Workshops that print jigs, housings and casting patterns keep asking us for something bigger than a bench machine, and one that can handle the hot engineering plastics. I'd like us to build an enclosed two-nozzle filament printer with a 600 x 600 x 600 mm build space. Each nozzle, working alone, has to cover a 600 x 600 base. Whichever nozzle is idle must stay at least 1.5 mm clear of the part. We need 420 °C at the nozzles, 100 °C at the bed and 70 °C in the chamber. The head should move at 300 mm/s in both directions and the height should change at 20 mm/s. A finished print can weigh 25 kg. Two 1 kg spools of 1.75 mm filament (200 mm across, 68 wide, 52 bore) live in the machine and must stay dry.

It has to stand in a space 1200 wide, 1100 deep and 1400 high with everything shut, handles included but not the mains cord. Keep it under 250 kg so that two people can roll it into place. Supply is single-phase 230 V, and the peak draw may be 5.5 kW. If someone opens the door or the lid, drives and heaters must go dead. Prints run for days with nobody there, so a lost step in the head's motion must be noticed.

We expect to sell about 200 a year. I'm aiming for a build cost below €7,000 each, and there's very little money for tooling up front. How you make it and who supplies it is up to you.

# The design

## What the numbers demand

The bed with its carrier comes to about 29 kg (estimate). With a 25 kg print, the height drive lifts 54 kg, or 530 N. The head is estimated at 2.2 kg and the beam that carries it at 7 kg, so the front-to-back drive moves 9.2 kg.

The nozzles sit 60 mm apart. For each to cover 600 mm, the bed must be at least 660 wide; it is 690 x 675.

## Which part moves

| Option | At the brief's limits | Result |
|---|---|---|
| Bed moves front to back | 675 bed + 600 stroke = 1275 deep | Exceeds 1100 |
| Head on a beam, both motors fixed, crossed belts | Takes a 1.2 kg motor off the beam, but each belt runs along the rails and across: about 2 x 829 + 2 x 828 = 3.3 m | More stretch, and each axis depends on both belts |
| Head on a beam, one drive per axis, bed sinks | Belts of 1.74 and 1.90 m | Chosen |

For the bed, guides on the rear wall alone would carry 530 N x 0.35 m = 185 N m. Four towers, two on each side, carry it between them instead.

## Fitting 600 mm of travel into the cabinet

Travel of 600 plus a head 110 wide makes 710, and the ledges' cover strips stand 720 apart. The front-to-back rails lie on those ledges, 828 apart. The gantry sits 24 mm left of the cabinet's middle, which leaves room for a cable chain on the right. Insulation and skins bring the body to 1080.

Below the ledges, the chamber takes the front 734 mm. A bay behind it holds the electrics on one side and the spool dryer on the other. The height motors hang below the chamber floor, out of the heat.

## A beam that grows with its cabinet

The beam is steel box tube, 40 x 25 x 3. An aluminium one would outgrow the steel cabinet by 11e-6 x 828 x 50 K = 0.46 mm and push its guides apart. Steel also sags less: 22 N at mid-span gives 22 x 828³ / (48 x 210,000 x 32,600) = 0.04 mm, against about 0.11 for aluminium of the same section. The X belt returns through the hollow.

## Drive forces

| Axis | Needed | Available |
|---|---|---|
| Y, beam | 9.2 kg | 1.2 N m / 12.7 mm = 94 N rated, 157 N peak |
| X, head | 2.2 kg | the same |
| Z, bed | 530 N | 1700 N rated, 2540 N peak from four motors |
| Nozzle lift | 14 N x 2 mm = 0.03 N m | 0.1 N m rated |

At 94 N the beam gains about 10 m/s² and reaches 300 mm/s in 4.5 mm. The 40-tooth pulleys move 80 mm a turn, so the motors run at only 225 rpm. Both motors have encoders, so a lost step is seen.

One Y motor drives both belts through 8 mm cross shafts. Two motors would cost more and could twist the beam if they disagreed. The shafts are 278 and 318 long. At full torque, shared equally, they wind up by 0.11 and 0.13 mm at the belts, so the sides differ by about 0.02 mm, coupling flex not counted. The right shaft has one round end, where the coupling locks at the angle that squares the beam.

The bed runs on ball screws of 4 mm lead, so 20 mm/s is 300 rpm. Ball screws run backwards under load, so these motors have spring-applied brakes. The screws are held at the foot and slide at the top.

## Two nozzles, one out of the way

The left hot end is fixed. A servo and an eccentric set the right one 1.9 mm above it (the cam's play takes 0.1) or 2 mm below it. Lowered, the right holder rests on a machined ledge, so its height does not depend on the servo.

Each feeder sits directly above its hot end. The wheel's groove has a radius of 4.7 mm, so 0.28 N m gives 60 N on the filament. The copper heat blocks are long, to melt at speed. The cost is warm-up: about 0.2 kg x 385 x 350 K / 80 W = 340 s from chamber temperature, before losses.

## Letting the hot bed grow

The aluminium bed plate stands on six spacers, screwed on through slots that point at the middle of the print area. At a corner it outgrows the steel carrier by about 377 x (23e-6 x 80 − 12e-6 x 50) = 0.5 mm. The slots allow 1.35 mm each way.

## Making 200 a year without moulds

| Pieces | Material | Process | What it asks of the shape |
|---|---|---|---|
| Skins, liners, door, lid, hatch | steel DC01, 1 mm | laser, brush the outer sheets' edges round, fold, powder coat | bend radius of one thickness, relieved corners |
| Ledges, uprights | mild steel S235, 4 mm | laser, fold, weld | tabs and slots; rail holes drilled after welding |
| Beam | mild steel S235 | saw, drill, zinc-plate | screws reached through the roof |
| End plates, housings, forks, holders | aluminium 6061-T6 | mill, anodise | cutter radii, few set-ups |
| Shafts; posts | stainless steel 303; aluminium 6061-T6 | saw or turn; mill the shafts' flats | plain diameters |
| Head cover, board box, servo holder | PA12 | powder print | no draft needed |
| Windows | PC | rout from sheet | flat |
| Heat breaks, blocks, nozzles | stainless 304, copper, stainless 420 | turn, saw, drill | M6 threads |
| Felt insulation | glass-fibre felt | steel-rule die or laser | flat outlines |

The cost aim rules out moulds and castings at this volume. It also favours repeats: three equal 760 mm rails, seven guide blocks of one size, and three equal drive pulleys. Guides, screws, motors, belts, heaters, supplies and switches are bought.

## Wires and filament through two moving axes

The loom climbs from the bay through the right ledge, then runs through a chain of 70 mm radius for the beam and one of 84 mm for the head. The filament tubes follow it. Their bends stay at 55 mm or more, which strains 1.75 mm filament by 0.875 / 55 = 1.6 %. The head's heater switches and feeder drivers stay in the bay, in room air.

## Building and servicing it

1. Weld the cabinet, drill the rail seats, coat it.
2. Fit rails, motors and screws to the four towers, then carrier and bed.
3. Fit the left Y rail against its dowels, and the right one loosely.
4. Fit drives and beam, and run the beam to set the right rail parallel. Add the head, tension the belts and square the beam.
5. Slide in the electrics plate, wired on the bench, through the rear opening.
6. Screw on the top, then hang lid, door and hatch.

Belt tension is reached with a key: through the front wall for Y, at the beam's left end for X.

## Check against the brief

| Target | Verdict |
|---|---|
| 600 x 600 x 600, each nozzle | Met by each nozzle alone. The right one prints 2 mm lower, so a stroke of 600 would leave it only 598 of height; the bed travels 600 + 2 = 602 mm. To make room, the screw feet are 5 mm thick under the guide blocks and 7 mm elsewhere; the blocks stop 0.5 mm above them |
| Idle nozzle 1.5 mm clear | Met: 1.9 mm with the right one idle, 2 mm with the left |
| 300 mm/s head, 20 mm/s height | Met on force and motor speed; print quality at speed to be tested |
| 25 kg print | Met: with its centre 200 mm off both sideways and forwards, it brings one screw to about 330 N, against 1700 / 4 = 425 N rated |
| 420, 100 and 70 °C | To be tested |
| Two spools, kept dry | Spools fit; drying to be tested |
| 1200 x 1100 x 1400 | Met: 1084 x 977 x 1267 over screws and handles |
| Under 250 kg, rolled by two | To be tested; estimate 200 kg, on four castors |
| 230 V, 5.5 kW | Missed if all run together at their ratings: heaters take 4.7 kW and the supplies are rated 0.95 kW, 5.65 kW in all. The controller must hold a heater back, which isn't in the model yet; the peak draw is then to be tested |
| Dead when door or lid opens | Missed for one drive: the guard switches break the supply to the heaters and all drives but the nozzle servo, which hangs on the computer's 5 V. Its feed must go through the stop relay too; the whole is then to be tested. A set-up key that bridged the guard switches would keep drives and heaters live with the door open, so there is none; set-up under power has to be done with door and lid shut |
| Lost steps noticed over days | Encoders on X and Y; long runs to be tested |
| Below €7,000 | Not costed; no moulds, one Y motor and repeated parts serve it. A priced parts list with assembly hours is needed before release |

Trade-offs I accept:

- Both nozzles together cover only 540 x 600.
- Four separate height motors share one home switch, so a slipped screw shows only when the bed is probed.

Still open:

- Door and lid are single sheets round their windows and will get warm. How warm has to be measured with the chamber at 70 °C; if they can burn a hand, they must be lined with felt like the front.
- The 5 V supply carries an estimated 4.7 A of its 5 A, too close for an estimate. Add up the data-sheet currents, with the servo stalled, or fit a larger converter.

Not accepted: square laser-cut edges on the coated outer sheets, where powder coat is thinnest and which can cut a hand at door, lid or hatch. They are brushed round ahead of folding, a further pass for each sheet.

design.py (build123d, millimetres) builds the pieces and their assembly, and ends with product, the parts list, where each made piece names the folder of its shop programs. Its other words: bodies: what moves as one, the first standing still; joins: how the copies of a body hold; joints: a tree, each at 0 in the pose drawn; stops: copies that meet at the end of a range; loops: pins that close a linkage; couples: gears, screws, belts and cables; springs: their two ends; cables: drawn only; order: each copy with the way it comes from, and how far; show: about six seconds of the product at work; along: threaded on before the wire is fixed; slings: cloth or cord fast to two bodies; carries: the load of its use; yearly: how many are made in a year; spec: the ratings, loads, sizes and flows of such a product; drives: what moves each axis; tools: tool points with their payload. Part 1 of 5:

FILE: design.py
"""Enclosed two-nozzle filament printer, 600 x 600 x 600: welded cabinet, belt-driven XY gantry, bed on four ball screws."""
import math
from functools import cache

from build123d import *


# ---------------------------------------------------------------- cabinet (origin: on the floor, under its middle)
WIDTH, DEPTH, HEIGHT = 1080, 920, 1245
T = 1  # skins, liners, covers; the inside bend radius is one thickness throughout
SKIN_X, LINER_X = WIDTH / 2 - T, 520
FRONT_Y, REAR_Y, LINER_Y, BULKHEAD_Y = -444, 457, 440, 290
BASE_Z, BASE_T, FLOOR_Z, FLOOR_T, CASTOR_PLATE_T, RIB_T = 80, 1.2, 170, 1.5, 4, 4
WALL_TOP = HEIGHT - T
XC = -24  # the gantry's middle lies left of the cabinet's, to leave room for the Y chain
LEDGE_Z, LEDGE_T, LEDGE_IN, SEAM, FASCIA_H = 938, 4, 360, 374, 75
FASCIA_HOLES = [(197 - 108 * k, LEDGE_Z - 20) for k in range(6)]
DECK_Z, DECK_T, RIM_W, RIM_H = 1215, 2, 18, 8
RECESS = (-382, 438, -326, 353)
OPENING = [(-341, -300, 95), (110, -300, 60), (229, -175, 90), (397, -175, 30), (397, 306, 95), (-341, 306, 95)]
TOP_HOLES = [(y, 1226) for y in (-340, 6.5, 353)]
CASTORS = [(x, y) for x in (-480, 480) for y in (-385, 398)]
COVER, COVER_GAP = (8, 510, 178, 922), (28, 490, 200, 900)  # the electrics' cover and its opening
COVER_HOLES = [(x, z) for x in (16, 502) for z in (230, 550, 870)]
HATCH, HATCH_GAP, HATCH_Y = (-495, -15, 175, 915), (-470, -40, 200, 890), REAR_Y + 16  # the dryer's hatch
HATCH_AXIS, HATCH_HINGES, HATCH_HANDLE = (HATCH[0] - 3, HATCH_Y + 4), (285, 805), (-60, 600)
PANEL, PANEL_Y, PANEL_T = (40, 480, 205, 800), 312, 2  # the electrics' mounting plate
PANEL_HOLES, PANEL_STANDOFF = [(x, 213 + 193 * k) for x in (48, 472) for k in range(4)], 7.1
DOOR, DOOR_GAP = (XC - 380, XC + 380, 190, 950), (XC - 350, XC + 350, 220, 920)
DOOR_Y, DOOR_WINDOW = -DEPTH / 2, (XC - 280, XC + 280, 290, 860)
DOOR_AXIS, DOOR_HINGES, DOOR_SWING = (DOOR[0] - 3, DOOR_Y - 4), (310, 830), 110
DOOR_POST_U, DOOR_GUARD, LID_GUARD, GUARD_PORT, GUARD_REACH = 384, (XC + 300, 180), (385, -310), (415, -310), 48
HINGE_L, HINGE_HOLES, HANDLE_HOLES = 70, (-25, 25), (-48, 48)
DOOR_HANDLE, LID_HANDLE = (XC + 325, 600), (-60, -235)
LID, LID_WINDOW, PANE_T, PANE_LAP = (-379, 435, -323, 346), (-324, 380, -140, 271), 4, 12
LID_AXIS, LID_HINGES, LID_ANGLE, SEAL_H = (352, 1251), (-232, 288), 70, 14.5
STRUT_X, STRUT_FOOT_Y, STRUT_HEAD_Y, LUG_H, LUG_T = (-368, 424), 253, -10, 14, 5
SCREEN, STOP_BUTTON, CAMERA, LAMP = (300, 1100), (440, 860), (-300, 1170), (XC, 1190)
USB_PORT, LAN_PORT, DEVICE_HOLE = (470, 790), (225, 139), 22.4  # 22 mm panel devices
SCREEN_HOLES = [(x, z) for x in (-85, 85) for z in (-50, 50)]
GLAND, ISOLATOR, INLET_EARTH, COVER_EARTH, EARTH, BAY_FAN = (420, 139), (320, 139), (370, 139), (460, 420), (440, 420), (380, 790)
INLET, INLET_GAP, INLET_T, INLET_HOLES = (180, 480, 108, 172), (202, 458, 114, 164), 2, [(x, z) for x in (190, 470) for z in (122, 156)]
FAN_HOLES = [(x, z) for x in (-52.5, 52.5) for z in (-52.5, 52.5)]
FILTER, FILTER_HOLES, KNOCK_OUT = (450, -318), (-73, 73), (140, 289, 330, 392)
SPOOLS, SPOOL_PIN_L, SPOOL_SAG, WOUND_R, RUNOUT_Y = [(-360, 747), (-145, 717)], 14, 4, 93, 366
RUNOUTS, FILAMENT_BEND = [(RUNOUT_Y, z - SPOOL_SAG + WOUND_R) for _, z in SPOOLS], 55  # the least bend radius strains 1.75 filament by 1.6 %
HEATERS, DRYER, HEATER_HOLES = [(XC + s * 455, -22) for s in (-1, 1)], (-255, 375), (-90, 90)
CHAMBER_SENSOR, DRYER_SENSOR, BED_SENSOR = (88, 600), (-90, 380), (185, 309)
BUSH, SMALL, LARGE, GLAND_HOLE, CLINCH_HOLE = 7, 20, 50, 25.4, 5.4  # holes for grommets, M25 glands and M4 clinch nuts
FLOOR_PORTS = [(XC - 455, 88), (XC + 455, 88), (-130, 375), (159, 418)]
FLOOR_WAY, LEDGE_WAY, LEDGE_PORT, SHELF_PORT = (238, 405), (468, 372), (505, -400), (55, 335)
BED_PORT, FRONT_PORTS, PARTITION_PORT = (500, 600), [(502, 860), (502, 800)], (415, 770)
WOOL_T, FELT_T, WASHER_T, LUG_SHEET = 15, 12, 0.6, 1  # insulation, and what lies under an earth screw

# ---------------------------------------------------------------- guides, belts and motors
RAIL_W, RAIL_H, RAIL_PITCH, RAIL_SEAT, GUIDE_H, BLOCK_L, BLOCK_W = 15, 12.5, 60, 7.2, 24, 57, 34  # size 15 low-profile guide
BLOCK_HOLES = [(a, b) for a in (-13, 13) for b in (-13, 13)]
XY_RAIL, Z_RAIL = 760, 680
PIN_D, PIN_SEAT, RAIL_PINS = 4, 3.97, (-300, 300)  # dowels and their reamed holes; the left Y rail and the Z rails lie against two each
BELT_W, BELT_T, PULLEY_R, MM_A_TURN = 15, 0.6, 12.5, 80  # GT2 belt on 40 teeth; BELT_T is its back
BELT_PITCH, BELT_SEAT, TOOTH_GROOVE = 2, 0.5, 0.8  # the clamps squeeze its back by 0.1
NEMA23 = [(a * 23.57, b * 23.57) for a in (-1, 1) for b in (-1, 1)]  # NEMA 23 bolt square, pilot 38.1
NEMA17 = [(a * 15.5, b * 15.5) for a in (-1, 1) for b in (-1, 1)]  # NEMA 17 bolt square, pilot 22
MOTOR_L, ENCODER_L, MOTOR_SHAFT, FLAT = 76, 20, 20, 0.5
SHAFT_D, STUB_L, COUPLING_L, POST_L, LEAD_IN = 8, 68, 30, 38, 0.5
SEAT_688, SEAT_608, JOURNAL = 16.025, 22.025, 7.975  # slip fits for retaining compound: a press would take up these small bearings' play
SENSOR_HOLES, BUFFERS = (-7, 7), [(-334, -13.5), (334, -13.5)]

# ---------------------------------------------------------------- Y axis
TRAVEL, Y_REAR, RAIL_U, Y_RAIL_Y = 600, 72, 414, -14
SHAFT_Y, SHAFT_Z, IDLER_Y, Y_MOTOR_X = 410, 980, -419, 4
HOUSING_W, HOUSING_D, HOUSING_H, FORK_W, FORK_D, BRACKET_T = 50, 40, 69, 35, 38, 4
AXIS_H = SHAFT_Z - LEDGE_Z
HOUSING_HOLES, Y_BRACKET_HOLES = (-12, 12), [(24, -48), (24, 22)]
FORK_HOLES, FORK_FOOT, FORK_JACK_Z, TAKE_UP = [(-25, -10), (25, -10)], 6, 6, 6  # each idler can be jacked through TAKE_UP
STUB_END = RAIL_U + HOUSING_W / 2 + 1
COUPLINGS_X = [XC - STUB_END + STUB_L, Y_MOTOR_X - MOTOR_L - ENCODER_L - 24, Y_MOTOR_X + 24, XC + STUB_END - STUB_L]
LEFT_SHAFT, RIGHT_SHAFT = COUPLINGS_X[1] - COUPLINGS_X[0] - 2, COUPLINGS_X[3] - COUPLINGS_X[2] - 2
CHAIN_H, CHAIN_WALL, CHAIN_PITCH = 20, 1.5, 25
TROUGH, TROUGH_H, TROUGH_HOLES = (430, 500, -375, 335), 18, [(438, y) for y in (-360, -20, 320)]
Y_CHAIN = dict(width=45, radius=70, lower=423, upper=295)
Y_LOOP = (468, -93, LEDGE_Z + T + CHAIN_H / 2 + Y_CHAIN["radius"])
CHAIN_HOLES = (-12, 12)

# ---------------------------------------------------------------- beam (origin: the middle of its underside)
PLATE_T, BEAM_Y, BEAM_L, BEAM_W, BEAM_H = 10, 229, 800, 40, 25
BEAM_Z = LEDGE_Z + GUIDE_H + PLATE_T
Y_BLOCK_Y, CLAMP_Y, PLATE_FRONT, PLATE_REAR = -58, -85, -95, 82
FRONT_BUMPER_U, REAR_BUMPER_U = 428, 393  # beside the belts; they meet the forks' outer cheeks and the shaft housings
UPPER_RUN = SHAFT_Z + PULLEY_R - BEAM_Z
BEAM_HOLES = [(u, y) for u in (372, 392) for y in (-12.5, 12.5)]
BEAM_WALL, BEAM_R, BEAM_KEY_HOLE = 3, 3.5, 7.5
BEAM_PORT, CLAMP_HOLES, CAP_T, X_SENSOR = (358, 12.5), (-13, 13), 10, (-12, 33)
X_BELT_Y, X_BELT_Z, X_DRIVE_U, X_IDLER_U, X_HOUSING_H = -12.4, 11.5, 440, -470, 47
X_HOUSING_HOLES, X_ROOF_Z, HUB_POCKET, GUARD_HOLES = [(0, -23), (0, 23), (23, 0)], 24, 24, [(0, -23), (0, 23)]
JACK, JACK_W, JACK_H, JACK_Z = (X_IDLER_U + 33, X_BELT_Y + GUARD_HOLES[0][1]), 12, 20, 14
LINK_T, Y_LINK_HOLES, EAR = 3, [(484, -53), (484, -17)], (-62, -8)  # the ear lies behind the Y chain's bend, even at the front end of the travel
TRAY_T, TRAY_HOLES = 2, [(u, 11) for u in (-330, -110, 110, 330)]
X_CHAIN = dict(width=40, radius=84, lower=613, upper=213)
X_LOOP = (-259, 42, BEAM_H + CHAIN_H / 2 + X_CHAIN["radius"])

# ---------------------------------------------------------------- head (origin: between the nozzles' tips)
HEAD_X, NOZZLE_Y, NOZZLE_Z, NOZZLE_X, LIFT = -45, 148, 893, 30, 2
RAIL_Y, CARRIAGE_Z, CARRIAGE_T = BEAM_Y - NOZZLE_Y, BEAM_Z + BEAM_H + GUIDE_H - NOZZLE_Z, 8
BACK_Y, BACK_T, CARRIAGE_REAR, BOX_TOP, MAST_T, FAN_PLATE_T = 49.5, 6, 160, 165, 4, 3
HEAD_BELT_Z = BEAM_Z + X_BELT_Z - NOZZLE_Z
BACK_HOLES, GRIP_HOLES = [(x, CARRIAGE_Z + 4) for x in (-30, 30)], [(0, HEAD_BELT_Z + z) for z in (-12, 12)]
PROBE_FACE, PROBE_L = 2.5, 36  # its face lies just above the fixed nozzle's tip, so it trips before the nozzle meets the bed
PROBE_Z = PROBE_FACE + PROBE_L / 2
POSTS, PROBE_HOLES = [(-39, 101), (39, 101), (-10, 72)], [(0, PROBE_FACE + z) for z in (12, 28)]
FEED_X, FEED_Z, FEEDER_FRONT, FEEDER_FLOOR, FEEDER_TOP = 24.5, 128, -12, 5.5, 154
FEEDER_BACK = BACK_Y - POST_L
PIVOT, PINCH_X, PINCH_OPEN, SPRING_Z = (FEED_X + 15.5, FEED_Z - 15.5), 35, 4.5, 141
PILOT_BORE, PIVOT_BORE, PIN_BORE, SPRING_SEAT, SPRING_BOSS, YOKE_T = 22.1, 4.05, 2.97, 6.5, 55, 3
PINCH_SPRING = dict(wire=0.8, outer=6, active_coils=4, free_length=11, fitted_length=8.5)
LIFT_SPRING, LIFT_PEG, YOKE_TOP, TAB_L = dict(wire=0.6, outer=5.4, active_coils=8, free_length=17, fitted_length=10), (6.5, 2.5), 137, 50
FILAMENT_WAY, OUTLET_WAY, FILAMENT_BORE, NOZZLE_BORE, NOZZLE_FLATS = 2.2, 2.8, 2, 0.4, 7  # for filament of 1.75
NECK, SINK_BORE, CARTRIDGE_BORE, COUPLE_BORE, MELT_SEAT, SINK_FUNNEL, BREAK_FUNNEL = 12, 14, 6.05, 3.1, 12, 5, 4
HOT_W, BRACE_T, BRACE_FOOT, BRACE_HEAD = 22, 2, [(7.5, 40), (7.5, 47)], [(8.5, 86), (19.5, 86)]
SERVO_X, SERVO_HOLES, SERVO_EARS = 5.5, [(-10, 150.5), (10, 150.5)], [(-14, FEED_Z), (14, FEED_Z)]
HOLDER_Z, HOLDER_T, HOLDER_LEG, LINK_HOLES = 80, 12, 5.5, [(3.2, 86), (10.2, 86)]
MINI_Z, MINI_H, MINI_HOLES = 69, 10, [(a, b) for a in (-7.5, 7.5) for b in (-5, 5)]  # size 9 miniature guide
MINI_RAIL_HOLES = [(NOZZLE_X, 67.5 + z) for z in (-20, 0, 20)]
HOT_Z, HOT_L, SINK_Z, CARTRIDGE, COUPLE = 6, 45, 55, (-3.5, 13.5), (4.5, 14.5)
SHROUD_FRONT, SHROUD_Z, SHROUD_TOP, SHROUD_CREASE, SHROUD_WIDE, SHROUD_NARROW = -59, 8, 110, 97, 55, 43
SHROUD_HOLES = [(s * x, z) for s in (-1, 1) for x, z in ((46, 17), (45, 31))]
FAN_PLATE_Y, FAN_PLATE_HOLES, DUCT_HOLES = FEEDER_FRONT - FAN_PLATE_T, [(-22, 101), (22, 101)], [(-36, 18.5), (36, 18.5)]
AIR_WAY, AIR_MOUTH, AIR_DIP, DUCT_Z, JACKET_T = 6, (15, -15, 5.8), 19, 2, 2.5  # each jet dips under its heat block, on to the bead
HEAD_FANS, BLOWER, SMALL_FAN_HOLES, FAN_LEADS_Z = [(-21.5, 74), (21.5, 74)], (0, 32), [(-16, -16), (16, 16)], 99.5
HEAD_BOARD, HEAD_BOARD_Y, HEAD_BOARD_HOLES = (80, 86), 113, [(x, y) for x in (-35, 35) for y in (-38, 38)]
BOX_HOLES, MAST_HOLES = [(y, CARRIAGE_Z + 4) for y in (92, 134)], [(x, CARRIAGE_Z + 4) for x in (-27, -15)]
HOOD_Y, HOOD_TOP, LOOM_CLAMP, LOOM_CLAMP_H = 46, 162, (-16, 119), 20
LOOM = {"power": (8, 472.5, 276), "signals": (6, 480, 284.5)}  # each cable's diameter, and its lanes in the Y chain and the X chain

# ---------------------------------------------------------------- Z towers (origin: on the floor sheet, on the screw's axis, x outward)
TOWER_U, TOWERS_Y, LEAD, Z_NOW = 384, (-191, 146), 4, 18
WEB_X, UPRIGHT_T, TAB_W, Z_RAIL_Z, FOOT_H, FOOT_FLANGE, STEADY_Z = 60, 4, 30, 342, 46, 7, 698
FOOT_BORES, KEY_HOLE, NUT_BORE = (18, 22.1), 8, 22.5
TOP_JOURNAL, COLLAR_D, SCREW_GROWTH = 8.004, 9.6, 1  # k5 seat for the F688's inner ring, the collar that stops it, and the room over its flange
TOP_BEARING_Z, STEADY_LEAD_IN = STEADY_Z - SCREW_GROWTH, 1
STEADY_HOLES, Z_SENSOR = [(y, STEADY_Z + 6) for y in (-26, 26)], (27, 660)
BED_Y, BED_W, BED_FRONT, BED_REAR, BED_T = NOZZLE_Y + Y_REAR - TRAVEL / 2, 690, -315, 360, 8
BED_TOP = NOZZLE_Z - Z_NOW
SPACER_H, CARRIER_T, BEARER_L, BEARER, TUBE_WALL = 23, 4, 580, (20, 40), 2
SHEET_T, BED_SINK, SHEET_GUIDE_T, SHEET_GUIDE_HOLES, SHEET_PINS = 1, 11.4, 4, [(312, 4), (328, 4)], [(-300, 354), (300, 354)]
CARRIER_Z = BED_TOP - 2 - BED_T - SPACER_H - CARRIER_T
SPACERS = [(x, y) for x in (-265, 265) for y in (-268, 0, 268)]
ARM_T, ARM_HOLES, Z_BLOCK_DROP, BED_EARTH = 18, [(-40, -12), (-40, 12)], 50, (170, 347)
SADDLE, SADDLE_HOLES, SADDLE_H = (295, 335), [(0, -13), (0, 13)], 9
NUT_HOLES = [(a * 11.3, b * 11.3) for a in (-1, 1) for b in (-1, 1)]  # ball nut 1204, holes on a circle of 32

# ---------------------------------------------------------------- electrics: length, width, height, terminals across, places (x, z) on the mounting plate
DIN_X, DIN_ROWS, DIN_L, DIN_W, DIN_H, DIN_HOLES = 260, (260, 365), 430, 35, 7.5, (-200, 0, 200)  # top-hat rail to EN 60715
SINK_H, RELAYS = 58, [(72 + 58 * k, DIN_ROWS[0]) for k in range(3)]
UNITS = {"Breaker": (82, 36, 74, (-9, 9), [(445, DIN_ROWS[0])]), "Contactor": (78, 45, 84, (-15, -5, 5, 15), [(385, DIN_ROWS[0])]),
         "Fuse block": (78, 90, 66, range(-36, 37, 18), [(305, DIN_ROWS[0])]), "Relay": (58, 45, SINK_H + 24, (-15, 15), RELAYS),
         "Terminal strip": (90, 80, 55, range(-30, 31, 10), [(310, DIN_ROWS[1])]), "Earth bar": (50, 70, 45, range(-25, 26, 10), [(420, DIN_ROWS[1])]),
         "Logic supply": (225, 124, 41, range(-30, 31, 10), [(275, 535)]), "Drive supply": (215, 115, 30, range(-30, 31, 10), [(402, 535)]),
         "Driver": (100, 34, 75, (-10, 0, 10), [(370, 725), (430, 725)])}
RELAY_HOLES, DRIVER_HOLES = [(0, -23.8), (0, 23.8)], [(0, -56), (0, 56)]  # the usual pitches of 47.6 and 112
SUPPLY_HOLES = [(x, z) for x in (-25, 25) for z in (-75, 75)]  # M4 in the base of a flat enclosed supply
MAIN_BOARD, MAIN_BOARD_AT, MAIN_BOARD_HOLES = (150, 260), (130, 555), [(x, z) for x in (-69, 69) for z in (-124, -42, 42, 124)]
COMPUTER_AT, COMPUTER_HOLES, STANDOFF_L = (130, 745), [(x, z) for x in (-29, 29) for z in (-24.5, 24.5)], 10
PCB_T, SOCKET_PEG = 1.6, 3.7
MAIN_PLUGS = {"supply": (-66, 105), "head power": (-66, 59), "head signals": (-66, 20), "drivers": (-66, -18), "stop": (-66, -60), "guards": (-66, -100),
              "Z1": (-45, -119), "Z2": (-15, -119), "Z3": (15, -119), "Z4": (45, -119), "relays": (66, -97), "thermistors": (66, -62), "limits": (66, -18), "runouts": (66, 15),
              "fans": (66, 100), "computer": (24, 121)}
HEAD_PLUGS = {"power": (25, -2), "signals": (25, 23), "feed 1": (-20, -33), "feed 2": (20, -33), "heaters": (0, -33), "couples": (-10, 30), "fans": (-34, -8), "servo": (12, -18), "probe": (-34, 14)}
CLEAR = {2: 2.4, 3: 3.4, 4: 4.5, 5: 5.5, 6: 6.6}
CUT = Mode.SUBTRACT


# ================================================================ features
def level(z):
    """Sketch plane (x, y), facing up."""
    return Plane.XY.offset(z)


def facing(y):
    """Sketch plane (x, z), facing the front."""
    return Plane.XZ.offset(-y)


def beside(x):
    """Sketch plane (y, z), facing right."""
    return Plane.YZ.offset(x)


def about(centre, spots):
    return [(centre[0] + a, centre[1] + b) for a, b in spots]


def grown(box, by):
    return box[0] - by, box[1] + by, box[2] - by, box[3] + by


def polygon(corners, mode=Mode.ADD):
    """A closed outline through (x, y) or (x, y, corner radius)."""
    points, marks = [Vector(c[0], c[1]) for c in corners], []
    for k, (p, corner) in enumerate(zip(points, corners)):
        if len(corner) > 2 and corner[2]:
            back, on = (points[k - 1] - p).normalized(), (points[(k + 1) % len(points)] - p).normalized()
            half = math.acos(back.dot(on)) / 2
            reach, sag = corner[2] / math.tan(half), corner[2] / math.sin(half) - corner[2]
            marks.append((p + back * reach, p + (back + on).normalized() * sag, p + on * reach))
        else:
            marks.append((p,))
    edges = [Edge.make_three_point_arc(*m) for m in marks if len(m) == 3]
    edges += [Edge.make_line(a[-1], b[0]) for a, b in zip(marks, marks[1:] + marks[:1]) if (a[-1] - b[0]).length > 1e-6]
    face = Face(Wire(edges))
    add(face if face.normal_at().Z > 0 else -face, mode=mode)


def rect(x0, x1, y0, y1, r=0, mode=Mode.ADD):
    polygon([(x0, y0, r), (x1, y0, r), (x1, y1, r), (x0, y1, r)], mode)


def shifted(corners, by, closed=True):
    """The same outline, moved to the left of its direction of travel."""
    points, out = [Vector(c[0], c[1]) for c in corners], []
    for k, p in enumerate(points):
        a, b = p - points[k - 1], points[(k + 1) % len(points)] - p
        a, b = (b, b) if not closed and k == 0 else (a, a) if not closed and k == len(points) - 1 else (a, b)
        a, b = a.normalized(), b.normalized()
        q = p + Vector(-a.Y - b.Y, a.X + b.X) * (by / (1 + a.dot(b)))
        radius = corners[k][2] - math.copysign(1, a.cross(b).Z) * by if len(corners[k]) > 2 else 0
        out.append((q.X, q.Y, radius))
    return out


def folded(line, t):
    """The section of a folded sheet: one face follows the line, and the thickness t lies to its left."""
    turns = [(Vector(*b) - Vector(*a)).cross(Vector(*c) - Vector(*b)).Z for a, b, c in zip(line, line[1:], line[2:])]
    face = [line[0], *((*p, 2 * t if turn > 0 else t) for p, turn in zip(line[1:], turns)), line[-1]]
    polygon(face + shifted(face, t, closed=False)[::-1])


def pan(plane, box, t, depth):
    """A sheet on the plane with four flanges along its normal, and relieved corners."""
    x0, x1, y0, y1 = box
    relief = 2 * t + 0.5
    for a, b, start, length, way, across in ((x0, x1, y1 - relief, y1 - y0, plane.x_dir, -plane.y_dir), (y0, y1, x0 + relief, x1 - x0, plane.y_dir, plane.x_dir)):
        origin = plane.origin + (plane.y_dir if way == plane.x_dir else plane.x_dir) * start
        with BuildSketch(Plane(origin, x_dir=way, z_dir=across)) as section:
            folded([(a, depth), (a, 0), (b, 0), (b, depth)], t)
        extrude(section.sketch, amount=length - 2 * relief, dir=across)


def block(x0, x1, y0, y1, z0, z1, mode=Mode.ADD):
    with Locations(((x0 + x1) / 2, (y0 + y1) / 2, (z0 + z1) / 2)):
        Box(abs(x1 - x0), abs(y1 - y0), abs(z1 - z0), mode=mode)


def bosses(plane, spots, d, height, mode=Mode.ADD):
    """Cylinders that stand on the plane."""
    with Locations(plane), Locations(*spots):
        Cylinder(d / 2, abs(height), align=(Align.CENTER, Align.CENTER, Align.MIN if height > 0 else Align.MAX), mode=mode)


def holes(plane, spots, d, depth):
    """Holes that sink from the plane, against its normal."""
    bosses(plane, spots, d, -depth, CUT)


def lead_in(plane, spots, d, size=LEAD_IN, way=1):
    """A 45 degree chamfer at the mouth of a bore."""
    with Locations(plane), Locations(*spots):
        Cone(d / 2 - size, d / 2 + size, 2 * size, align=(Align.CENTER, Align.CENTER, Align.MAX), rotation=(0 if way > 0 else 180, 0, 0), mode=CUT)


def turned(profile, mode=Mode.ADD):
    """A body of revolution about z through (radius, z)."""
    with BuildSketch(Plane.XZ) as section:
        polygon(profile)
    revolve(section.sketch, Axis.Z, mode=mode)


def hexagon(z, flats, height, mode=Mode.ADD):
    with BuildSketch(level(z)) as section:
        RegularPolygon(flats / 2, 6, major_radius=False)
    extrude(section.sketch, amount=height, mode=mode)


def slots(plane, spots, length, d, depth, angle=0):
    with BuildSketch(plane) as section:
        with Locations(*spots):
            SlotCenterToCenter(length, d, rotation=angle)
    extrude(section.sketch, amount=-depth, mode=CUT)


def rail_holes(length):
    count = int((length - 20) // RAIL_PITCH) + 1
    return [(k - (count - 1) / 2) * RAIL_PITCH for k in range(count)]


def unit_holes(spots, *names):
    return [hole for name in names for place in UNITS[name][-1] for hole in about(place, spots)]


def tab_slots(sides):
    """Slots that take the uprights' tabs, so that the towers are welded where the laser put them."""
    for s, y in TOWERS:
        if s in sides:
            with Locations((XC + s * (TOWER_U + WEB_X + UPRIGHT_T / 2), y)):
                Rectangle(UPRIGHT_T + 0.2, TAB_W + 0.2)


TOWERS = [(s, y) for s in (-1, 1) for y in TOWERS_Y]
Z_AXES = [(XC + s * TOWER_U, y) for s, y in TOWERS]
LID_HINGE_HOLES = [x + a for x in LID_HINGES for a in HINGE_HOLES]
DOOR_HINGE_HOLES = [z + a for z in DOOR_HINGES for a in HINGE_HOLES]
HATCH_HINGE_HOLES = [z + a for z in HATCH_HINGES for a in HINGE_HOLES]
HEATER_SPOTS = [(x, y + a) for x, y in HEATERS for a in HEATER_HOLES] + [(DRYER[0] + a, DRYER[1]) for a in HEATER_HOLES]
FILTER_SPOTS = about(FILTER, [(0, a) for a in FILTER_HOLES])
RUNOUT_HOLES = [(y + a, z) for y, z in RUNOUTS for a in (-12, 12)]
Y_RAIL_PINS = [(XC - RAIL_U - (RAIL_W + PIN_D) / 2, Y_RAIL_Y + a) for a in RAIL_PINS]
Z_RAIL_PINS = [((RAIL_W + PIN_D) / 2, Z_RAIL_Z + a) for a in RAIL_PINS]
AIR_JETS = [(s * math.cos(math.radians(AIR_DIP)), math.cos(math.radians(AIR_DIP)), -math.sqrt(2) * math.sin(math.radians(AIR_DIP))) for s in (-1, 1)]
STANDOFFS = about(MAIN_BOARD_AT, MAIN_BOARD_HOLES) + about(COMPUTER_AT, COMPUTER_HOLES)
FRONT_HOLES = about(CAMERA, [(-12, 0), (12, 0)]) + about(LAMP, [(-190, 0), (190, 0)])
FRONT_DEVICES = [STOP_BUTTON, USB_PORT]
Y_CHAIN_HOLES = [(Y_LOOP[0] + a, Y_LOOP[1] + Y_CHAIN["lower"] - 10) for a in CHAIN_HOLES]
Y_LINK_END = [(Y_LOOP[0] - XC + a, Y_LOOP[1] - BEAM_Y + Y_CHAIN["upper"] - 10) for a in CHAIN_HOLES]
Y_LINK_Z = Y_LOOP[2] + Y_CHAIN["radius"] - CHAIN_H / 2 - BEAM_Z
X_CHAIN_HOLES = [(X_LOOP[0] + X_CHAIN["lower"] - 10, X_LOOP[1] + a) for a in CHAIN_HOLES]
MAST_END = [(X_LOOP[0] + XC - HEAD_X + X_CHAIN["upper"] - 10, X_LOOP[1] + RAIL_Y + a) for a in CHAIN_HOLES]
MAST_Z = X_LOOP[2] + X_CHAIN["radius"] - CHAIN_H / 2 + BEAM_Z - NOZZLE_Z
FEED_SCREWS = [p for s in (-1, 1) for p in about((s * FEED_X, FEED_Z), NEMA17) if p != (s * PIVOT[0], PIVOT[1])]
HEAD_FAN_HOLES = [p for centre in (*HEAD_FANS, BLOWER) for p in about(centre, SMALL_FAN_HOLES)]
LID_GUARD_HOLES, DOOR_GUARD_HOLES = (about(centre, [(a, 0) for a in SENSOR_HOLES]) for centre in (LID_GUARD, DOOR_GUARD))
LID_MAGNET, DOOR_MAGNET = ((x, y + GUARD_REACH) for x, y in (LID_GUARD, DOOR_GUARD))
LID_MAGNET_HOLES, DOOR_MAGNET_HOLES = (about(centre, [(a, 0) for a in SENSOR_HOLES]) for centre in (LID_MAGNET, DOOR_MAGNET))
DIN_SPOTS = [(DIN_X + a, z) for z in DIN_ROWS for a in DIN_HOLES]
DRIVER_SPOTS, SUPPLY_SPOTS = unit_holes(DRIVER_HOLES, "Driver"), unit_holes(SUPPLY_HOLES, "Logic supply", "Drive supply")
CARRIER_HOLES = [(s * (TOWER_U + a), y - BED_Y + b) for s, y in TOWERS for a, b in ARM_HOLES]


# ================================================================ cabinet
@cache
def make_base():
    with BuildPart() as p:
        pan(level(BASE_Z), (T - SKIN_X, SKIN_X - T, FRONT_Y + T, REAR_Y - T), BASE_T, 30)
        holes(level(BASE_Z + BASE_T), CASTORS, 13, BASE_T)
        slots(level(BASE_Z + BASE_T), [(XC + s * (TOWER_U - 40), y) for s, y in TOWERS], 80, 80, BASE_T)  # the Z motors go in, and breathe, through these
    return p.part


@cache
def make_castor_plate():  # fills a corner of the base
    with BuildPart() as p:
        with BuildSketch():
            RectangleRounded(110, 110, 6)
        extrude(amount=CASTOR_PLATE_T)
        holes(level(CASTOR_PLATE_T), [(0, 0)], 13, CASTOR_PLATE_T)
    return p.part


@cache
def make_floor_rib():  # takes a ball screw's thrust across to its upright
    with BuildPart() as p:
        with BuildSketch(facing(RIB_T / 2)):
            polygon([(-30, 0), (100, 0), (100, -10, 3), (70, -25, 6), (0, -25, 6), (-30, -10, 3)])
        extrude(amount=RIB_T)
    return p.part


@cache
def make_side_skin():
    with BuildPart() as p:
        with BuildSketch(level(BASE_Z)):
            folded([(LINER_X, FRONT_Y), (SKIN_X, FRONT_Y), (SKIN_X, REAR_Y), (LINER_X, REAR_Y)], T)
        extrude(amount=WALL_TOP - 2 - BASE_Z)
        holes(beside(SKIN_X), TOP_HOLES, CLINCH_HOLE, T)
    return p.part


@cache
def make_floor():
    with BuildPart() as p:
        with BuildSketch(level(FLOOR_Z)):
            rect(T - SKIN_X, SKIN_X - T, FRONT_Y + T, REAR_Y - T, 4)
        extrude(amount=-FLOOR_T)
        top = level(FLOOR_Z)
        with BuildSketch(top):
            tab_slots((-1, 1))
        extrude(amount=-FLOOR_T, mode=CUT)
        holes(top, Z_AXES, 24, FLOOR_T)  # these and the screws' holes are wide: each foot takes its place from its rail
        holes(top, [q for axis in Z_AXES for q in about(axis, NEMA17)], 5, FLOOR_T)
        holes(top, HEATER_SPOTS + FILTER_SPOTS, CLINCH_HOLE, FLOOR_T)
        holes(top, FLOOR_PORTS, SMALL, FLOOR_T)
        holes(top, [FLOOR_WAY], LARGE, FLOOR_T)
        holes(top, [EARTH], CLEAR[5], FLOOR_T)
    return p.part


def liner(side):
    """An inner side wall; above the ledge its rear edge turns in as far as the seam."""
    line = [(side * LINER_X, FRONT_Y + T), (side * LINER_X, LINER_Y), (XC + side * SEAM, LINER_Y)]
    with BuildPart() as p:
        with BuildSketch(level(FLOOR_Z)):
            folded(line[::-side], T)
        extrude(amount=WALL_TOP - FLOOR_Z)
        with BuildSketch(facing(LINER_Y + T)):
            polygon([(0, 0), (side * (LINER_X - 14), 0), (side * (LINER_X - 14), LEDGE_Z - 8, 6), (0, LEDGE_Z - 8)])
        extrude(amount=T, mode=CUT)
    return p.part


@cache
def make_left_liner():
    return liner(-1)


@cache
def make_right_liner():
    return liner(1)


@cache
def make_rear_liner():
    with BuildPart() as p:
        with BuildSketch(facing(LINER_Y + T)):
            rect(XC - SEAM - 15, XC + SEAM + 15, LEDGE_Z - LEDGE_T, WALL_TOP, 2)
        extrude(amount=-T)
    return p.part


@cache
def make_front():
    with BuildPart() as p:
        with BuildSketch(facing(FRONT_Y)):
            rect(-LINER_X, LINER_X, BASE_Z, WALL_TOP - 2)
            rect(*DOOR_GAP, 30, CUT)
        extrude(amount=-T)
        face = facing(FRONT_Y)
        holes(face, [(DOOR_AXIS[0] - 15, z) for z in DOOR_HINGE_HOLES], CLINCH_HOLE, T)
        holes(face, about(SCREEN, SCREEN_HOLES) + FRONT_HOLES + DOOR_GUARD_HOLES, CLEAR[3], T)
        holes(face, [SCREEN, *FRONT_DEVICES], DEVICE_HOLE, T)
        holes(face, [(XC + s * RAIL_U, LEDGE_Z + FORK_JACK_Z) for s in (-1, 1)], 5, T)  # key to the Y belts' jack screws
    return p.part


@cache
def make_rear_skin():
    with BuildPart() as p:
        with BuildSketch(facing(REAR_Y - T)):
            rect(-LINER_X, LINER_X, BASE_Z, WALL_TOP - 2)
            rect(*COVER_GAP, 15, CUT)
            rect(*HATCH_GAP, 30, CUT)
            rect(*INLET_GAP, 6, CUT)
        extrude(amount=-T)
        holes(facing(REAR_Y - T), COVER_HOLES + INLET_HOLES + [(HATCH_AXIS[0] - 15, z) for z in HATCH_HINGE_HOLES], CLINCH_HOLE, T)
    return p.part


@cache
def make_inlet_plate():  # comes off with the cord and the main switch
    with BuildPart() as p:
        with BuildSketch(facing(REAR_Y)):
            rect(*INLET, 5)
        extrude(amount=-INLET_T)
        for spots, d in ((INLET_HOLES, CLEAR[4]), ([GLAND], GLAND_HOLE), ([ISOLATOR, LAN_PORT], DEVICE_HOLE), ([INLET_EARTH], 5)):
            holes(facing(REAR_Y), spots, d, INLET_T)
    return p.part


@cache
def make_bulkhead():
    with BuildPart() as p:
        with BuildSketch(facing(BULKHEAD_Y)):
            rect(-LINER_X, LINER_X, FLOOR_Z, LEDGE_Z - LEDGE_T)
        extrude(amount=-T)
        for spots, d in ((FRONT_PORTS, SMALL), ([BED_PORT], GLAND_HOLE), (PANEL_HOLES, PANEL_STANDOFF)):
            holes(facing(BULKHEAD_Y), spots, d, T)
    return p.part


@cache
def make_partition():  # between dryer and electrics
    with BuildPart() as p:
        with BuildSketch(beside(0)):
            rect(BULKHEAD_Y + T, REAR_Y - T, FLOOR_Z, LEDGE_Z - LEDGE_T)
        extrude(amount=T)
        for spots, d in (([PARTITION_PORT], SMALL), (RUNOUTS, 8), (RUNOUT_HOLES, CLEAR[3])):
            holes(beside(T), spots, d, T)
    return p.part


@cache
def make_mounting_plate():  # is wired on the bench, and goes in through the rear opening
    with BuildPart() as p:
        with BuildSketch(facing(PANEL_Y)):
            rect(*PANEL, 5)
        extrude(amount=PANEL_T)
        for spots, d in ((DIN_SPOTS + DRIVER_SPOTS, CLINCH_HOLE), (SUPPLY_SPOTS, CLEAR[4]), (STANDOFFS, 4.2), (PANEL_HOLES, 6)):
            holes(facing(PANEL_Y), spots, d, -PANEL_T)
    return p.part


@cache
def make_spool_pin():  # tapped M8 for a spool roller's axle
    with BuildPart() as p:
        turned([(4, 0), (9.5, 0), (10, 0.5), (10, SPOOL_PIN_L - 0.5), (9.5, SPOOL_PIN_L), (4, SPOOL_PIN_L)])
    return p.part


def ledge(side):
    """Carries a Y rail from the front wall to the rear one, on a seat that is left bare."""
    inner, wall, rail, top = XC + side * (LEDGE_IN + T), side * LINER_X, XC + side * RAIL_U, level(LEDGE_Z)
    with BuildPart() as p:
        with BuildSketch(facing(BULKHEAD_Y - 4)):
            folded([(wall, LEDGE_Z), (inner, LEDGE_Z), (inner, LEDGE_Z - 30)][::side], LEDGE_T)
        extrude(amount=BULKHEAD_Y - 4 - FRONT_Y - T)
        with BuildSketch(top):
            polygon([(XC + side * SEAM, BULKHEAD_Y - 4), (wall, BULKHEAD_Y - 4), (wall, LINER_Y, 4), (XC + side * SEAM, LINER_Y)])
        extrude(amount=-LEDGE_T)
        with BuildSketch(top):
            tab_slots((side,))
        extrude(amount=-LEDGE_T, mode=CUT)
        holes(top, [(rail, Y_RAIL_Y + a) for a in rail_holes(XY_RAIL)], 4, LEDGE_T)
        holes(top, [(rail, SHAFT_Y + a) for a in HOUSING_HOLES], CLEAR[5], LEDGE_T)
        holes(top, about((rail, IDLER_Y), FORK_HOLES), 5, LEDGE_T)
        holes(beside(inner), FASCIA_HOLES, 4, -side * LEDGE_T)
        if side > 0:
            holes(top, [LEDGE_WAY], LARGE, LEDGE_T)
            holes(top, [LEDGE_PORT], SMALL, LEDGE_T)
            holes(top, Y_CHAIN_HOLES + TROUGH_HOLES, 3, LEDGE_T)
        else:
            holes(top, Y_RAIL_PINS, PIN_SEAT, LEDGE_T)  # the right rail is set parallel by running the beam along it
    return p.part


@cache
def make_left_ledge():
    return ledge(-1)


@cache
def make_right_ledge():
    return ledge(1)


@cache
def make_chain_trough():  # guides the Y chain's lower run
    x0, x1, y0, y1 = TROUGH
    with BuildPart() as p:
        with BuildSketch(facing(y1)):
            folded([(x0, LEDGE_Z + TROUGH_H), (x0, LEDGE_Z), (x1, LEDGE_Z), (x1, LEDGE_Z + TROUGH_H)], T)
        extrude(amount=y1 - y0)
        holes(level(LEDGE_Z + T), Y_CHAIN_HOLES + TROUGH_HOLES, CLEAR[3], T)
    return p.part


def fascia(side):
    """Covers a ledge's inner edge; notched at the Z towers."""
    face, low = XC + side * LEDGE_IN, LEDGE_Z - FASCIA_H
    with BuildPart() as p:
        with BuildSketch(facing(BULKHEAD_Y - 2)):
            folded([(XC + side * SEAM, LEDGE_Z + T), (face, LEDGE_Z + T), (face, low)][::side], T)
        extrude(amount=BULKHEAD_Y - FRONT_Y - 6)
        with BuildSketch(beside(face)):
            for y in TOWERS_Y:
                rect(y - 18, y + 18, low - 10, low + 27, 2)
        extrude(amount=side * T, mode=CUT)
        holes(beside(face), FASCIA_HOLES, CLEAR[4], -side * T)
    return p.part


@cache
def make_left_fascia():
    return fascia(-1)


@cache
def make_right_fascia():
    return fascia(1)


@cache
def make_shelf():
    x0, x1, y0, y1 = KNOCK_OUT
    with BuildPart() as p:
        with BuildSketch(level(LEDGE_Z)):
            rect(XC - SEAM, XC + SEAM, BULKHEAD_Y, LINER_Y + T)
            polygon([(x0, y0), (x0 + 4, y0), (x0 + 4, y1 - 4), (x1 - 4, y1 - 4), (x1 - 4, y0), (x1, y0), (x1, y1), (x0, y1)], CUT)  # knock-out for an exhaust; the insulation shuts it
        extrude(amount=-LEDGE_T)
        holes(level(LEDGE_Z), about((Y_MOTOR_X, SHAFT_Y), Y_BRACKET_HOLES), 4, LEDGE_T)
        holes(level(LEDGE_Z), [SHELF_PORT], SMALL, LEDGE_T)
    return p.part


UNDER = Plane((0, 0, HEIGHT), x_dir=(-1, 0, 0), z_dir=(0, 0, -1))  # the top face, for pans whose flanges hang down


@cache
def make_top():
    with BuildPart() as p:
        pan(UNDER, (-WIDTH / 2, WIDTH / 2, FRONT_Y - T, REAR_Y + T), T, 30)
        with BuildSketch(level(HEIGHT)):
            rect(*RECESS, 3)
        extrude(amount=-T, mode=CUT)
        holes(beside(WIDTH / 2), TOP_HOLES, 5, WIDTH)
    return p.part


@cache
def make_deck():
    with BuildPart() as p:
        pan(level(DECK_Z - DECK_T), grown(RECESS, DECK_T), DECK_T, WALL_TOP - DECK_Z + DECK_T)
        with BuildSketch(level(DECK_Z)):
            polygon(OPENING)
        extrude(amount=-DECK_T, mode=CUT)
        holes(facing(RECESS[3]), [(x, LID_AXIS[1] - 21) for x in LID_HINGE_HOLES], CLINCH_HOLE, DECK_T)
        holes(level(DECK_Z), LID_GUARD_HOLES, CLEAR[3], DECK_T)
        holes(level(DECK_Z), [GUARD_PORT], BUSH, DECK_T)
    return p.part


@cache
def make_rim():  # once on the deck, once under the lid
    with BuildPart() as p:
        with BuildSketch():
            polygon(shifted(OPENING, -RIM_W))
            polygon(OPENING, CUT)
        extrude(amount=RIM_H)
    return p.part


def lug(foot):
    """Takes a gas spring's pin; foot: one half of its outline, below the eye."""
    half = foot + [(8, LUG_H + 7, 6)]
    with BuildPart() as p:
        with BuildSketch(beside(-LUG_T / 2)):
            polygon(half + [(-c[0], *c[1:]) for c in half[::-1]])
        extrude(amount=LUG_T)
        holes(beside(LUG_T / 2), [(0, LUG_H)], 5, LUG_T)
    return p.part


@cache
def make_strut_lug():
    return lug([(11, 0)])


@cache
def make_lid_lug():  # its long foot spreads the spring's force over the lid's thin sheet
    return lug([(25, 0), (25, 4, 2), (10, 6, 4)])


@cache
def make_lid():
    with BuildPart() as p:
        pan(UNDER, (-LID[1], -LID[0], *LID[2:]), T, 10)
        with BuildSketch(level(HEIGHT)):
            rect(*LID_WINDOW, 20)
        extrude(amount=-T, mode=CUT)
        holes(level(HEIGHT), [(x, LID_AXIS[0] - 20) for x in LID_HINGE_HOLES], CLEAR[4], T)
        holes(level(HEIGHT), [(LID_HANDLE[0] + a, LID_HANDLE[1]) for a in HANDLE_HOLES], CLEAR[4], T)
        holes(level(HEIGHT), LID_MAGNET_HOLES, CLEAR[3], T)
    return p.part


def pane(window, r):
    x0, x1, y0, y1 = grown(window, PANE_LAP)
    with BuildPart() as p:
        with BuildSketch():
            RectangleRounded(x1 - x0, y1 - y0, r + PANE_LAP)
        extrude(amount=PANE_T)
    return p.part


@cache
def make_lid_pane():
    return pane(LID_WINDOW, 20)


@cache
def make_door_pane():
    return pane(DOOR_WINDOW, 40)


@cache
def make_door():
    with BuildPart() as p:
        pan(Plane((0, DOOR_Y, 0), x_dir=(-1, 0, 0), z_dir=(0, 1, 0)), (-DOOR[1], -DOOR[0], *DOOR[2:]), T, 13)
        with BuildSketch(facing(DOOR_Y)):
            rect(*DOOR_WINDOW, 40)
        extrude(amount=-T, mode=CUT)
        holes(facing(DOOR_Y), [(DOOR_AXIS[0] + 36, z) for z in DOOR_HINGE_HOLES], CLEAR[4], T)
        holes(facing(DOOR_Y), [(DOOR_HANDLE[0], DOOR_HANDLE[1] + a) for a in HANDLE_HOLES], CLEAR[4], T)
        holes(facing(DOOR_Y), DOOR_MAGNET_HOLES, CLEAR[3], T)
    return p.part


@cache
def make_rear_cover():
    with BuildPart() as p:
        with BuildSketch(facing(REAR_Y)):
            rect(*COVER, 10)
            with Locations(*[(x, 250 + 14 * k) for x in (130, 259, 388) for k in range(6)]):
                SlotOverall(100, 5, mode=CUT)
            for k in range(-5, 6):
                with Locations((BAY_FAN[0], BAY_FAN[1] + 10 * k)):
                    SlotOverall(round(2 * math.sqrt(56 ** 2 - (10 * k) ** 2)), 5, mode=CUT)
        extrude(amount=-T)
        holes(facing(REAR_Y), COVER_HOLES + about(BAY_FAN, FAN_HOLES) + [COVER_EARTH], 5, T)
    return p.part


@cache
def make_dryer_hatch():
    with BuildPart() as p:
        pan(facing(HATCH_Y), HATCH, T, 13)
        slots(facing(HATCH_Y - T), [(DRYER[0], z + 12 * k) for z in (215, 850) for k in range(3)], 76, 4, T)  # fresh air enters below, damp air leaves above
        holes(facing(HATCH_Y - T), [(HATCH_AXIS[0] + 36, z) for z in HATCH_HINGE_HOLES] + about(HATCH_HANDLE, [(0, a) for a in HANDLE_HOLES]), CLEAR[4], T)
    return p.part


def felt(box, spots=(), d=0, window=None):
    """Insulation of glass-fibre felt, cut out round what stands on its wall."""
    with BuildPart() as p:
        with BuildSketch():
            rect(*box, 5)
            if window:
                rect(*window, 5, CUT)
        extrude(amount=FELT_T)
        if spots:
            holes(level(FELT_T), spots, d, FELT_T)
    return p.part


@cache
def make_bay_insulation():  # this and the next two keep the heat of chamber and dryer off the electrics
    return felt((PANEL_HOLES[0][0] + 5, PANEL_HOLES[-1][0] - 5, COVER_GAP[2] + 2, COVER_GAP[3] - 2))


@cache
def make_partition_insulation():
    return felt((BULKHEAD_Y + 3, REAR_Y - 7, COVER_GAP[2] + 16, COVER_GAP[3] - 16), window=(345, 435, 750, 850))


@cache
def make_shelf_insulation():
    return felt((COVER_GAP[0] + 2, 372, BULKHEAD_Y + 3, LINER_Y), [SHELF_PORT], 25)


@cache
def make_top_insulation():  # this and the next two keep what the operator touches cool
    return felt((2 - LINER_X, LINER_X - 2, FRONT_Y + 3, LINER_Y - 2), window=grown(RECESS, 7))


@cache
def make_front_insulation():
    return felt((5 - LINER_X, 440, 1010, 1153), [SCREEN, *about(SCREEN, SCREEN_HOLES)], 16)


@cache
def make_button_insulation():
    return felt((375, 503, 745, 900), FRONT_DEVICES, 40)


# ================================================================ Z towers and bed
@cache
def make_upright():  # its tabs go through floor and ledge; the rail's seat is left bare
    height = LEDGE_Z - LEDGE_T - FLOOR_Z
    with BuildPart() as p:
        with BuildSketch():
            folded([(WEB_X + 28, 40), (WEB_X, 40), (WEB_X, -40), (WEB_X + 28, -40)], UPRIGHT_T)
        extrude(amount=height)
        block(WEB_X, WEB_X + UPRIGHT_T, -TAB_W / 2, TAB_W / 2, -FLOOR_T, height + LEDGE_T)
        holes(beside(WEB_X), [(0, Z_RAIL_Z + a) for a in rail_holes(Z_RAIL)] + STEADY_HOLES, 4, -UPRIGHT_T)
        holes(beside(WEB_X), Z_RAIL_PINS, PIN_SEAT, -UPRIGHT_T)
        holes(beside(WEB_X), [(Z_SENSOR[0], Z_SENSOR[1] + a) for a in SENSOR_HOLES], 3, -UPRIGHT_T)
    return p.part

@cache
def make_screw_foot():  # holds the thrust bearing; its fork is pushed home on the rail's end, which puts the screw under its nut
    half = [(-21, -21, 4), (30, -21, 8), (WEB_X - 1, -13, 2), (WEB_X - 1, -RAIL_W / 2 - 0.03, 1), (WEB_X - RAIL_H, -RAIL_W / 2 - 0.03, 1.6)]
    with BuildPart() as p:
        with BuildSketch():
            polygon(half + [(x, -y, r) for x, y, r in half[::-1]])
        extrude(amount=FOOT_FLANGE)
        bosses(level(FOOT_FLANGE), [(0, 0)], 32, FOOT_H - FOOT_FLANGE)
        block(WEB_X - GUIDE_H - 3, WEB_X, -22, 22, FOOT_FLANGE - LIFT, FOOT_FLANGE, CUT)  # lets the guide block down as far as the lowered nozzle needs
        holes(level(0), [(0, 0)], FOOT_BORES[1], 9 - FOOT_H)
        holes(level(FOOT_H), [(0, 0)], FOOT_BORES[0], 9)
        holes(level(FOOT_H), [(0, 0)], SEAT_608, 7)
        lead_in(level(FOOT_H), [(0, 0)], SEAT_608)
        holes(level(FOOT_FLANGE), NEMA17, CLEAR[3], FOOT_FLANGE)
        holes(beside(-16), [(0, 27.5)], KEY_HOLE, -6)  # key to the coupling's upper set screw
    return p.part


@cache
def make_screw_steady():
    with BuildPart() as p:
        with BuildSketch():
            polygon([(-22, -17, 3), (WEB_X - 8, -17, 4.5), (WEB_X - 8, -33, 1), (WEB_X, -33), (WEB_X, 33), (WEB_X - 8, 33, 1), (WEB_X - 8, 17, 4.5), (-22, 17, 3)])
        extrude(amount=20)
        chamfer(p.edges().group_by(Axis.Z)[0].sort_by(Axis.X)[-1], STEADY_LEAD_IN)  # leads it down the upright, on to the bearing
        holes(level(20), [(0, 0)], SEAT_688, 20)
        lead_in(level(0), [(0, 0)], SEAT_688, way=-1)
        holes(beside(WEB_X), [(y, z - STEADY_Z) for y, z in STEADY_HOLES], CLEAR[4], 8)
    return p.part


@cache
def make_bed_arm():  # joins guide block, ball nut and carrier; origin on its top face
    back = WEB_X - GUIDE_H
    with BuildPart() as p:
        with BuildSketch(facing(29)):
            polygon([(-52, 0), (back, 0), (back, -Z_BLOCK_DROP - 20), (back - 10, -Z_BLOCK_DROP - 20), (back - 10, -ARM_T, 4.5), (-52, -ARM_T)])
        extrude(amount=58)  # wide enough for the Z sensor to see it
        holes(level(0), [(0, 0)], NUT_BORE, ARM_T)
        holes(level(0), NUT_HOLES, 4, ARM_T)
        holes(level(0), ARM_HOLES, 5, ARM_T)
        holes(beside(back), about((0, -Z_BLOCK_DROP), BLOCK_HOLES), CLEAR[4], 10)
    return p.part


@cache
def make_carrier():
    with BuildPart() as p:
        with BuildSketch():
            RectangleRounded(BEARER_L + 50, BEARER_L + 10, 10)
            for y in TOWERS_Y:
                rect(-LEDGE_IN + 2, LEDGE_IN - 2, y - BED_Y - 23, y - BED_Y + 23, 5)
            rect(SADDLE[0] - 45, BEARER_L / 2 + 25, 0, SADDLE[1] + 20, 5)  # for the cables' saddle
            front, rear = (y - BED_Y for y in TOWERS_Y)
            rect(-245, 245, front + 25, rear - 25, 30, CUT)
            rect(-245, 245, -BEARER_L / 2 + 30, front - 25, 30, CUT)
            for x, y in SPACERS:  # these point at the middle: the hot plate grows along them, and can't shift
                with Locations((x, y)):
                    SlotCenterToCenter(2.4, 6.3, rotation=math.degrees(math.atan2(y, x)), mode=CUT)
        extrude(amount=CARRIER_T)
        holes(level(CARRIER_T), CARRIER_HOLES, CLEAR[6], CARRIER_T)
        holes(level(CARRIER_T), about(SADDLE, SADDLE_HOLES), 4, CARRIER_T)
    return p.part


def box_tube(length):
    """Box tube 20 x 40 x 2 along x."""
    with BuildPart() as p:
        with BuildSketch(beside(-length / 2)):
            RectangleRounded(*BEARER, TUBE_WALL + 1)
            RectangleRounded(BEARER[0] - 2 * TUBE_WALL, BEARER[1] - 2 * TUBE_WALL, 1, mode=CUT)
        extrude(amount=length)
    return p.part


@cache
def make_bearer():
    return box_tube(BEARER_L)


@cache
def make_wall_post():  # two stiffen the front beside the door and prop the ledges, two carry the spools
    return box_tube(LEDGE_Z - LEDGE_T - FLOOR_Z)


@cache
def make_bed_spacer():
    with BuildPart() as p:
        turned([(2.5, 0), (7.5, 0), (8, 0.5), (8, SPACER_H - 0.5), (7.5, SPACER_H), (2.5, SPACER_H)])  # tapped M5 through
    return p.part


@cache
def make_bed_plate():
    with BuildPart() as p:
        with BuildSketch():
            rect(-BED_W / 2, BED_W / 2, BED_FRONT, BED_REAR, 8)
        extrude(amount=BED_T)
        holes(level(BED_T), [BED_EARTH], 5, BED_T)
        holes(level(BED_T), SHEET_PINS, PIN_SEAT, BED_T)
        for s in (-1, 1):
            holes(beside(s * BED_W / 2), SHEET_GUIDE_HOLES, 3, s * 8)
        with Locations(level(BED_T)), Locations(*SPACERS):
            CounterSinkHole(CLEAR[5] / 2, BED_SINK / 2, counter_sink_angle=90)
    return p.part


@cache
def make_build_sheet():
    with BuildPart() as p:
        with BuildSketch():
            rect(0.4 - BED_W / 2, BED_W / 2 - 0.4, BED_FRONT, BED_REAR, 8)
            for x in (-200, 200):
                rect(x - 40, x + 40, BED_FRONT - 15, BED_FRONT + 20, 8)  # finger tabs
            for x, y in SHEET_PINS:  # these notches find the bed's two pins, and stop on them
                polygon([(x - 7, BED_REAR + 1), (x - 2.5, y - PIN_D / 2, 2), (x + 2.5, y - PIN_D / 2, 2), (x + 7, BED_REAR + 1)], CUT)
        extrude(amount=SHEET_T)
    return p.part


@cache
def make_sheet_guide():  # the build sheet lies between these two
    (front, _), (rear, _) = SHEET_GUIDE_HOLES
    with BuildPart() as p:
        with BuildSketch(beside(-SHEET_GUIDE_T / 2)):
            rect(front - 7, rear + 7, -2, BED_T + 2, 2)
        extrude(amount=SHEET_GUIDE_T)
        holes(beside(SHEET_GUIDE_T / 2), SHEET_GUIDE_HOLES, CLEAR[3], SHEET_GUIDE_T)
    return p.part


# ================================================================ Y drive
@cache
def make_y_motor_bracket():  # origin on the shelf, under the motor's face
    with BuildPart() as p:
        with BuildSketch(facing(29)):
            folded([(0, AXIS_H + 29), (0, 0), (34, 0)], BRACKET_T)
        extrude(amount=89)
        with BuildSketch(beside(0)):
            polygon([(-70, 18), (-60, 18), (-30, AXIS_H + 29), (-70, AXIS_H + 29)])
        extrude(amount=BRACKET_T, mode=CUT)
        holes(beside(0), [(0, AXIS_H)], 38.4, -BRACKET_T)
        holes(beside(0), about((0, AXIS_H), NEMA23), 4, -BRACKET_T)
        holes(level(0), Y_BRACKET_HOLES, CLEAR[4], -BRACKET_T)
    return p.part


@cache
def make_shaft_housing():
    with BuildPart() as p:
        with BuildSketch(facing(HOUSING_D / 2)):
            rect(-HOUSING_W / 2, HOUSING_W / 2, 0, HOUSING_H, 2)
            rect(-17, 17, AXIS_H - 17.5, AXIS_H + 17.5, 5.5, CUT)
        extrude(amount=HOUSING_D)
        holes(beside(HOUSING_W / 2), [(0, AXIS_H)], SEAT_688, HOUSING_W)  # both seats are reamed in line
        lead_in(beside(HOUSING_W / 2), [(0, AXIS_H)], SEAT_688)
        holes(level(0), [(0, a) for a in HOUSING_HOLES], 5, -16)
        holes(facing(-HOUSING_D / 2), [(a, HOUSING_H - 5) for a in SENSOR_HOLES], 3, 9)
    return p.part
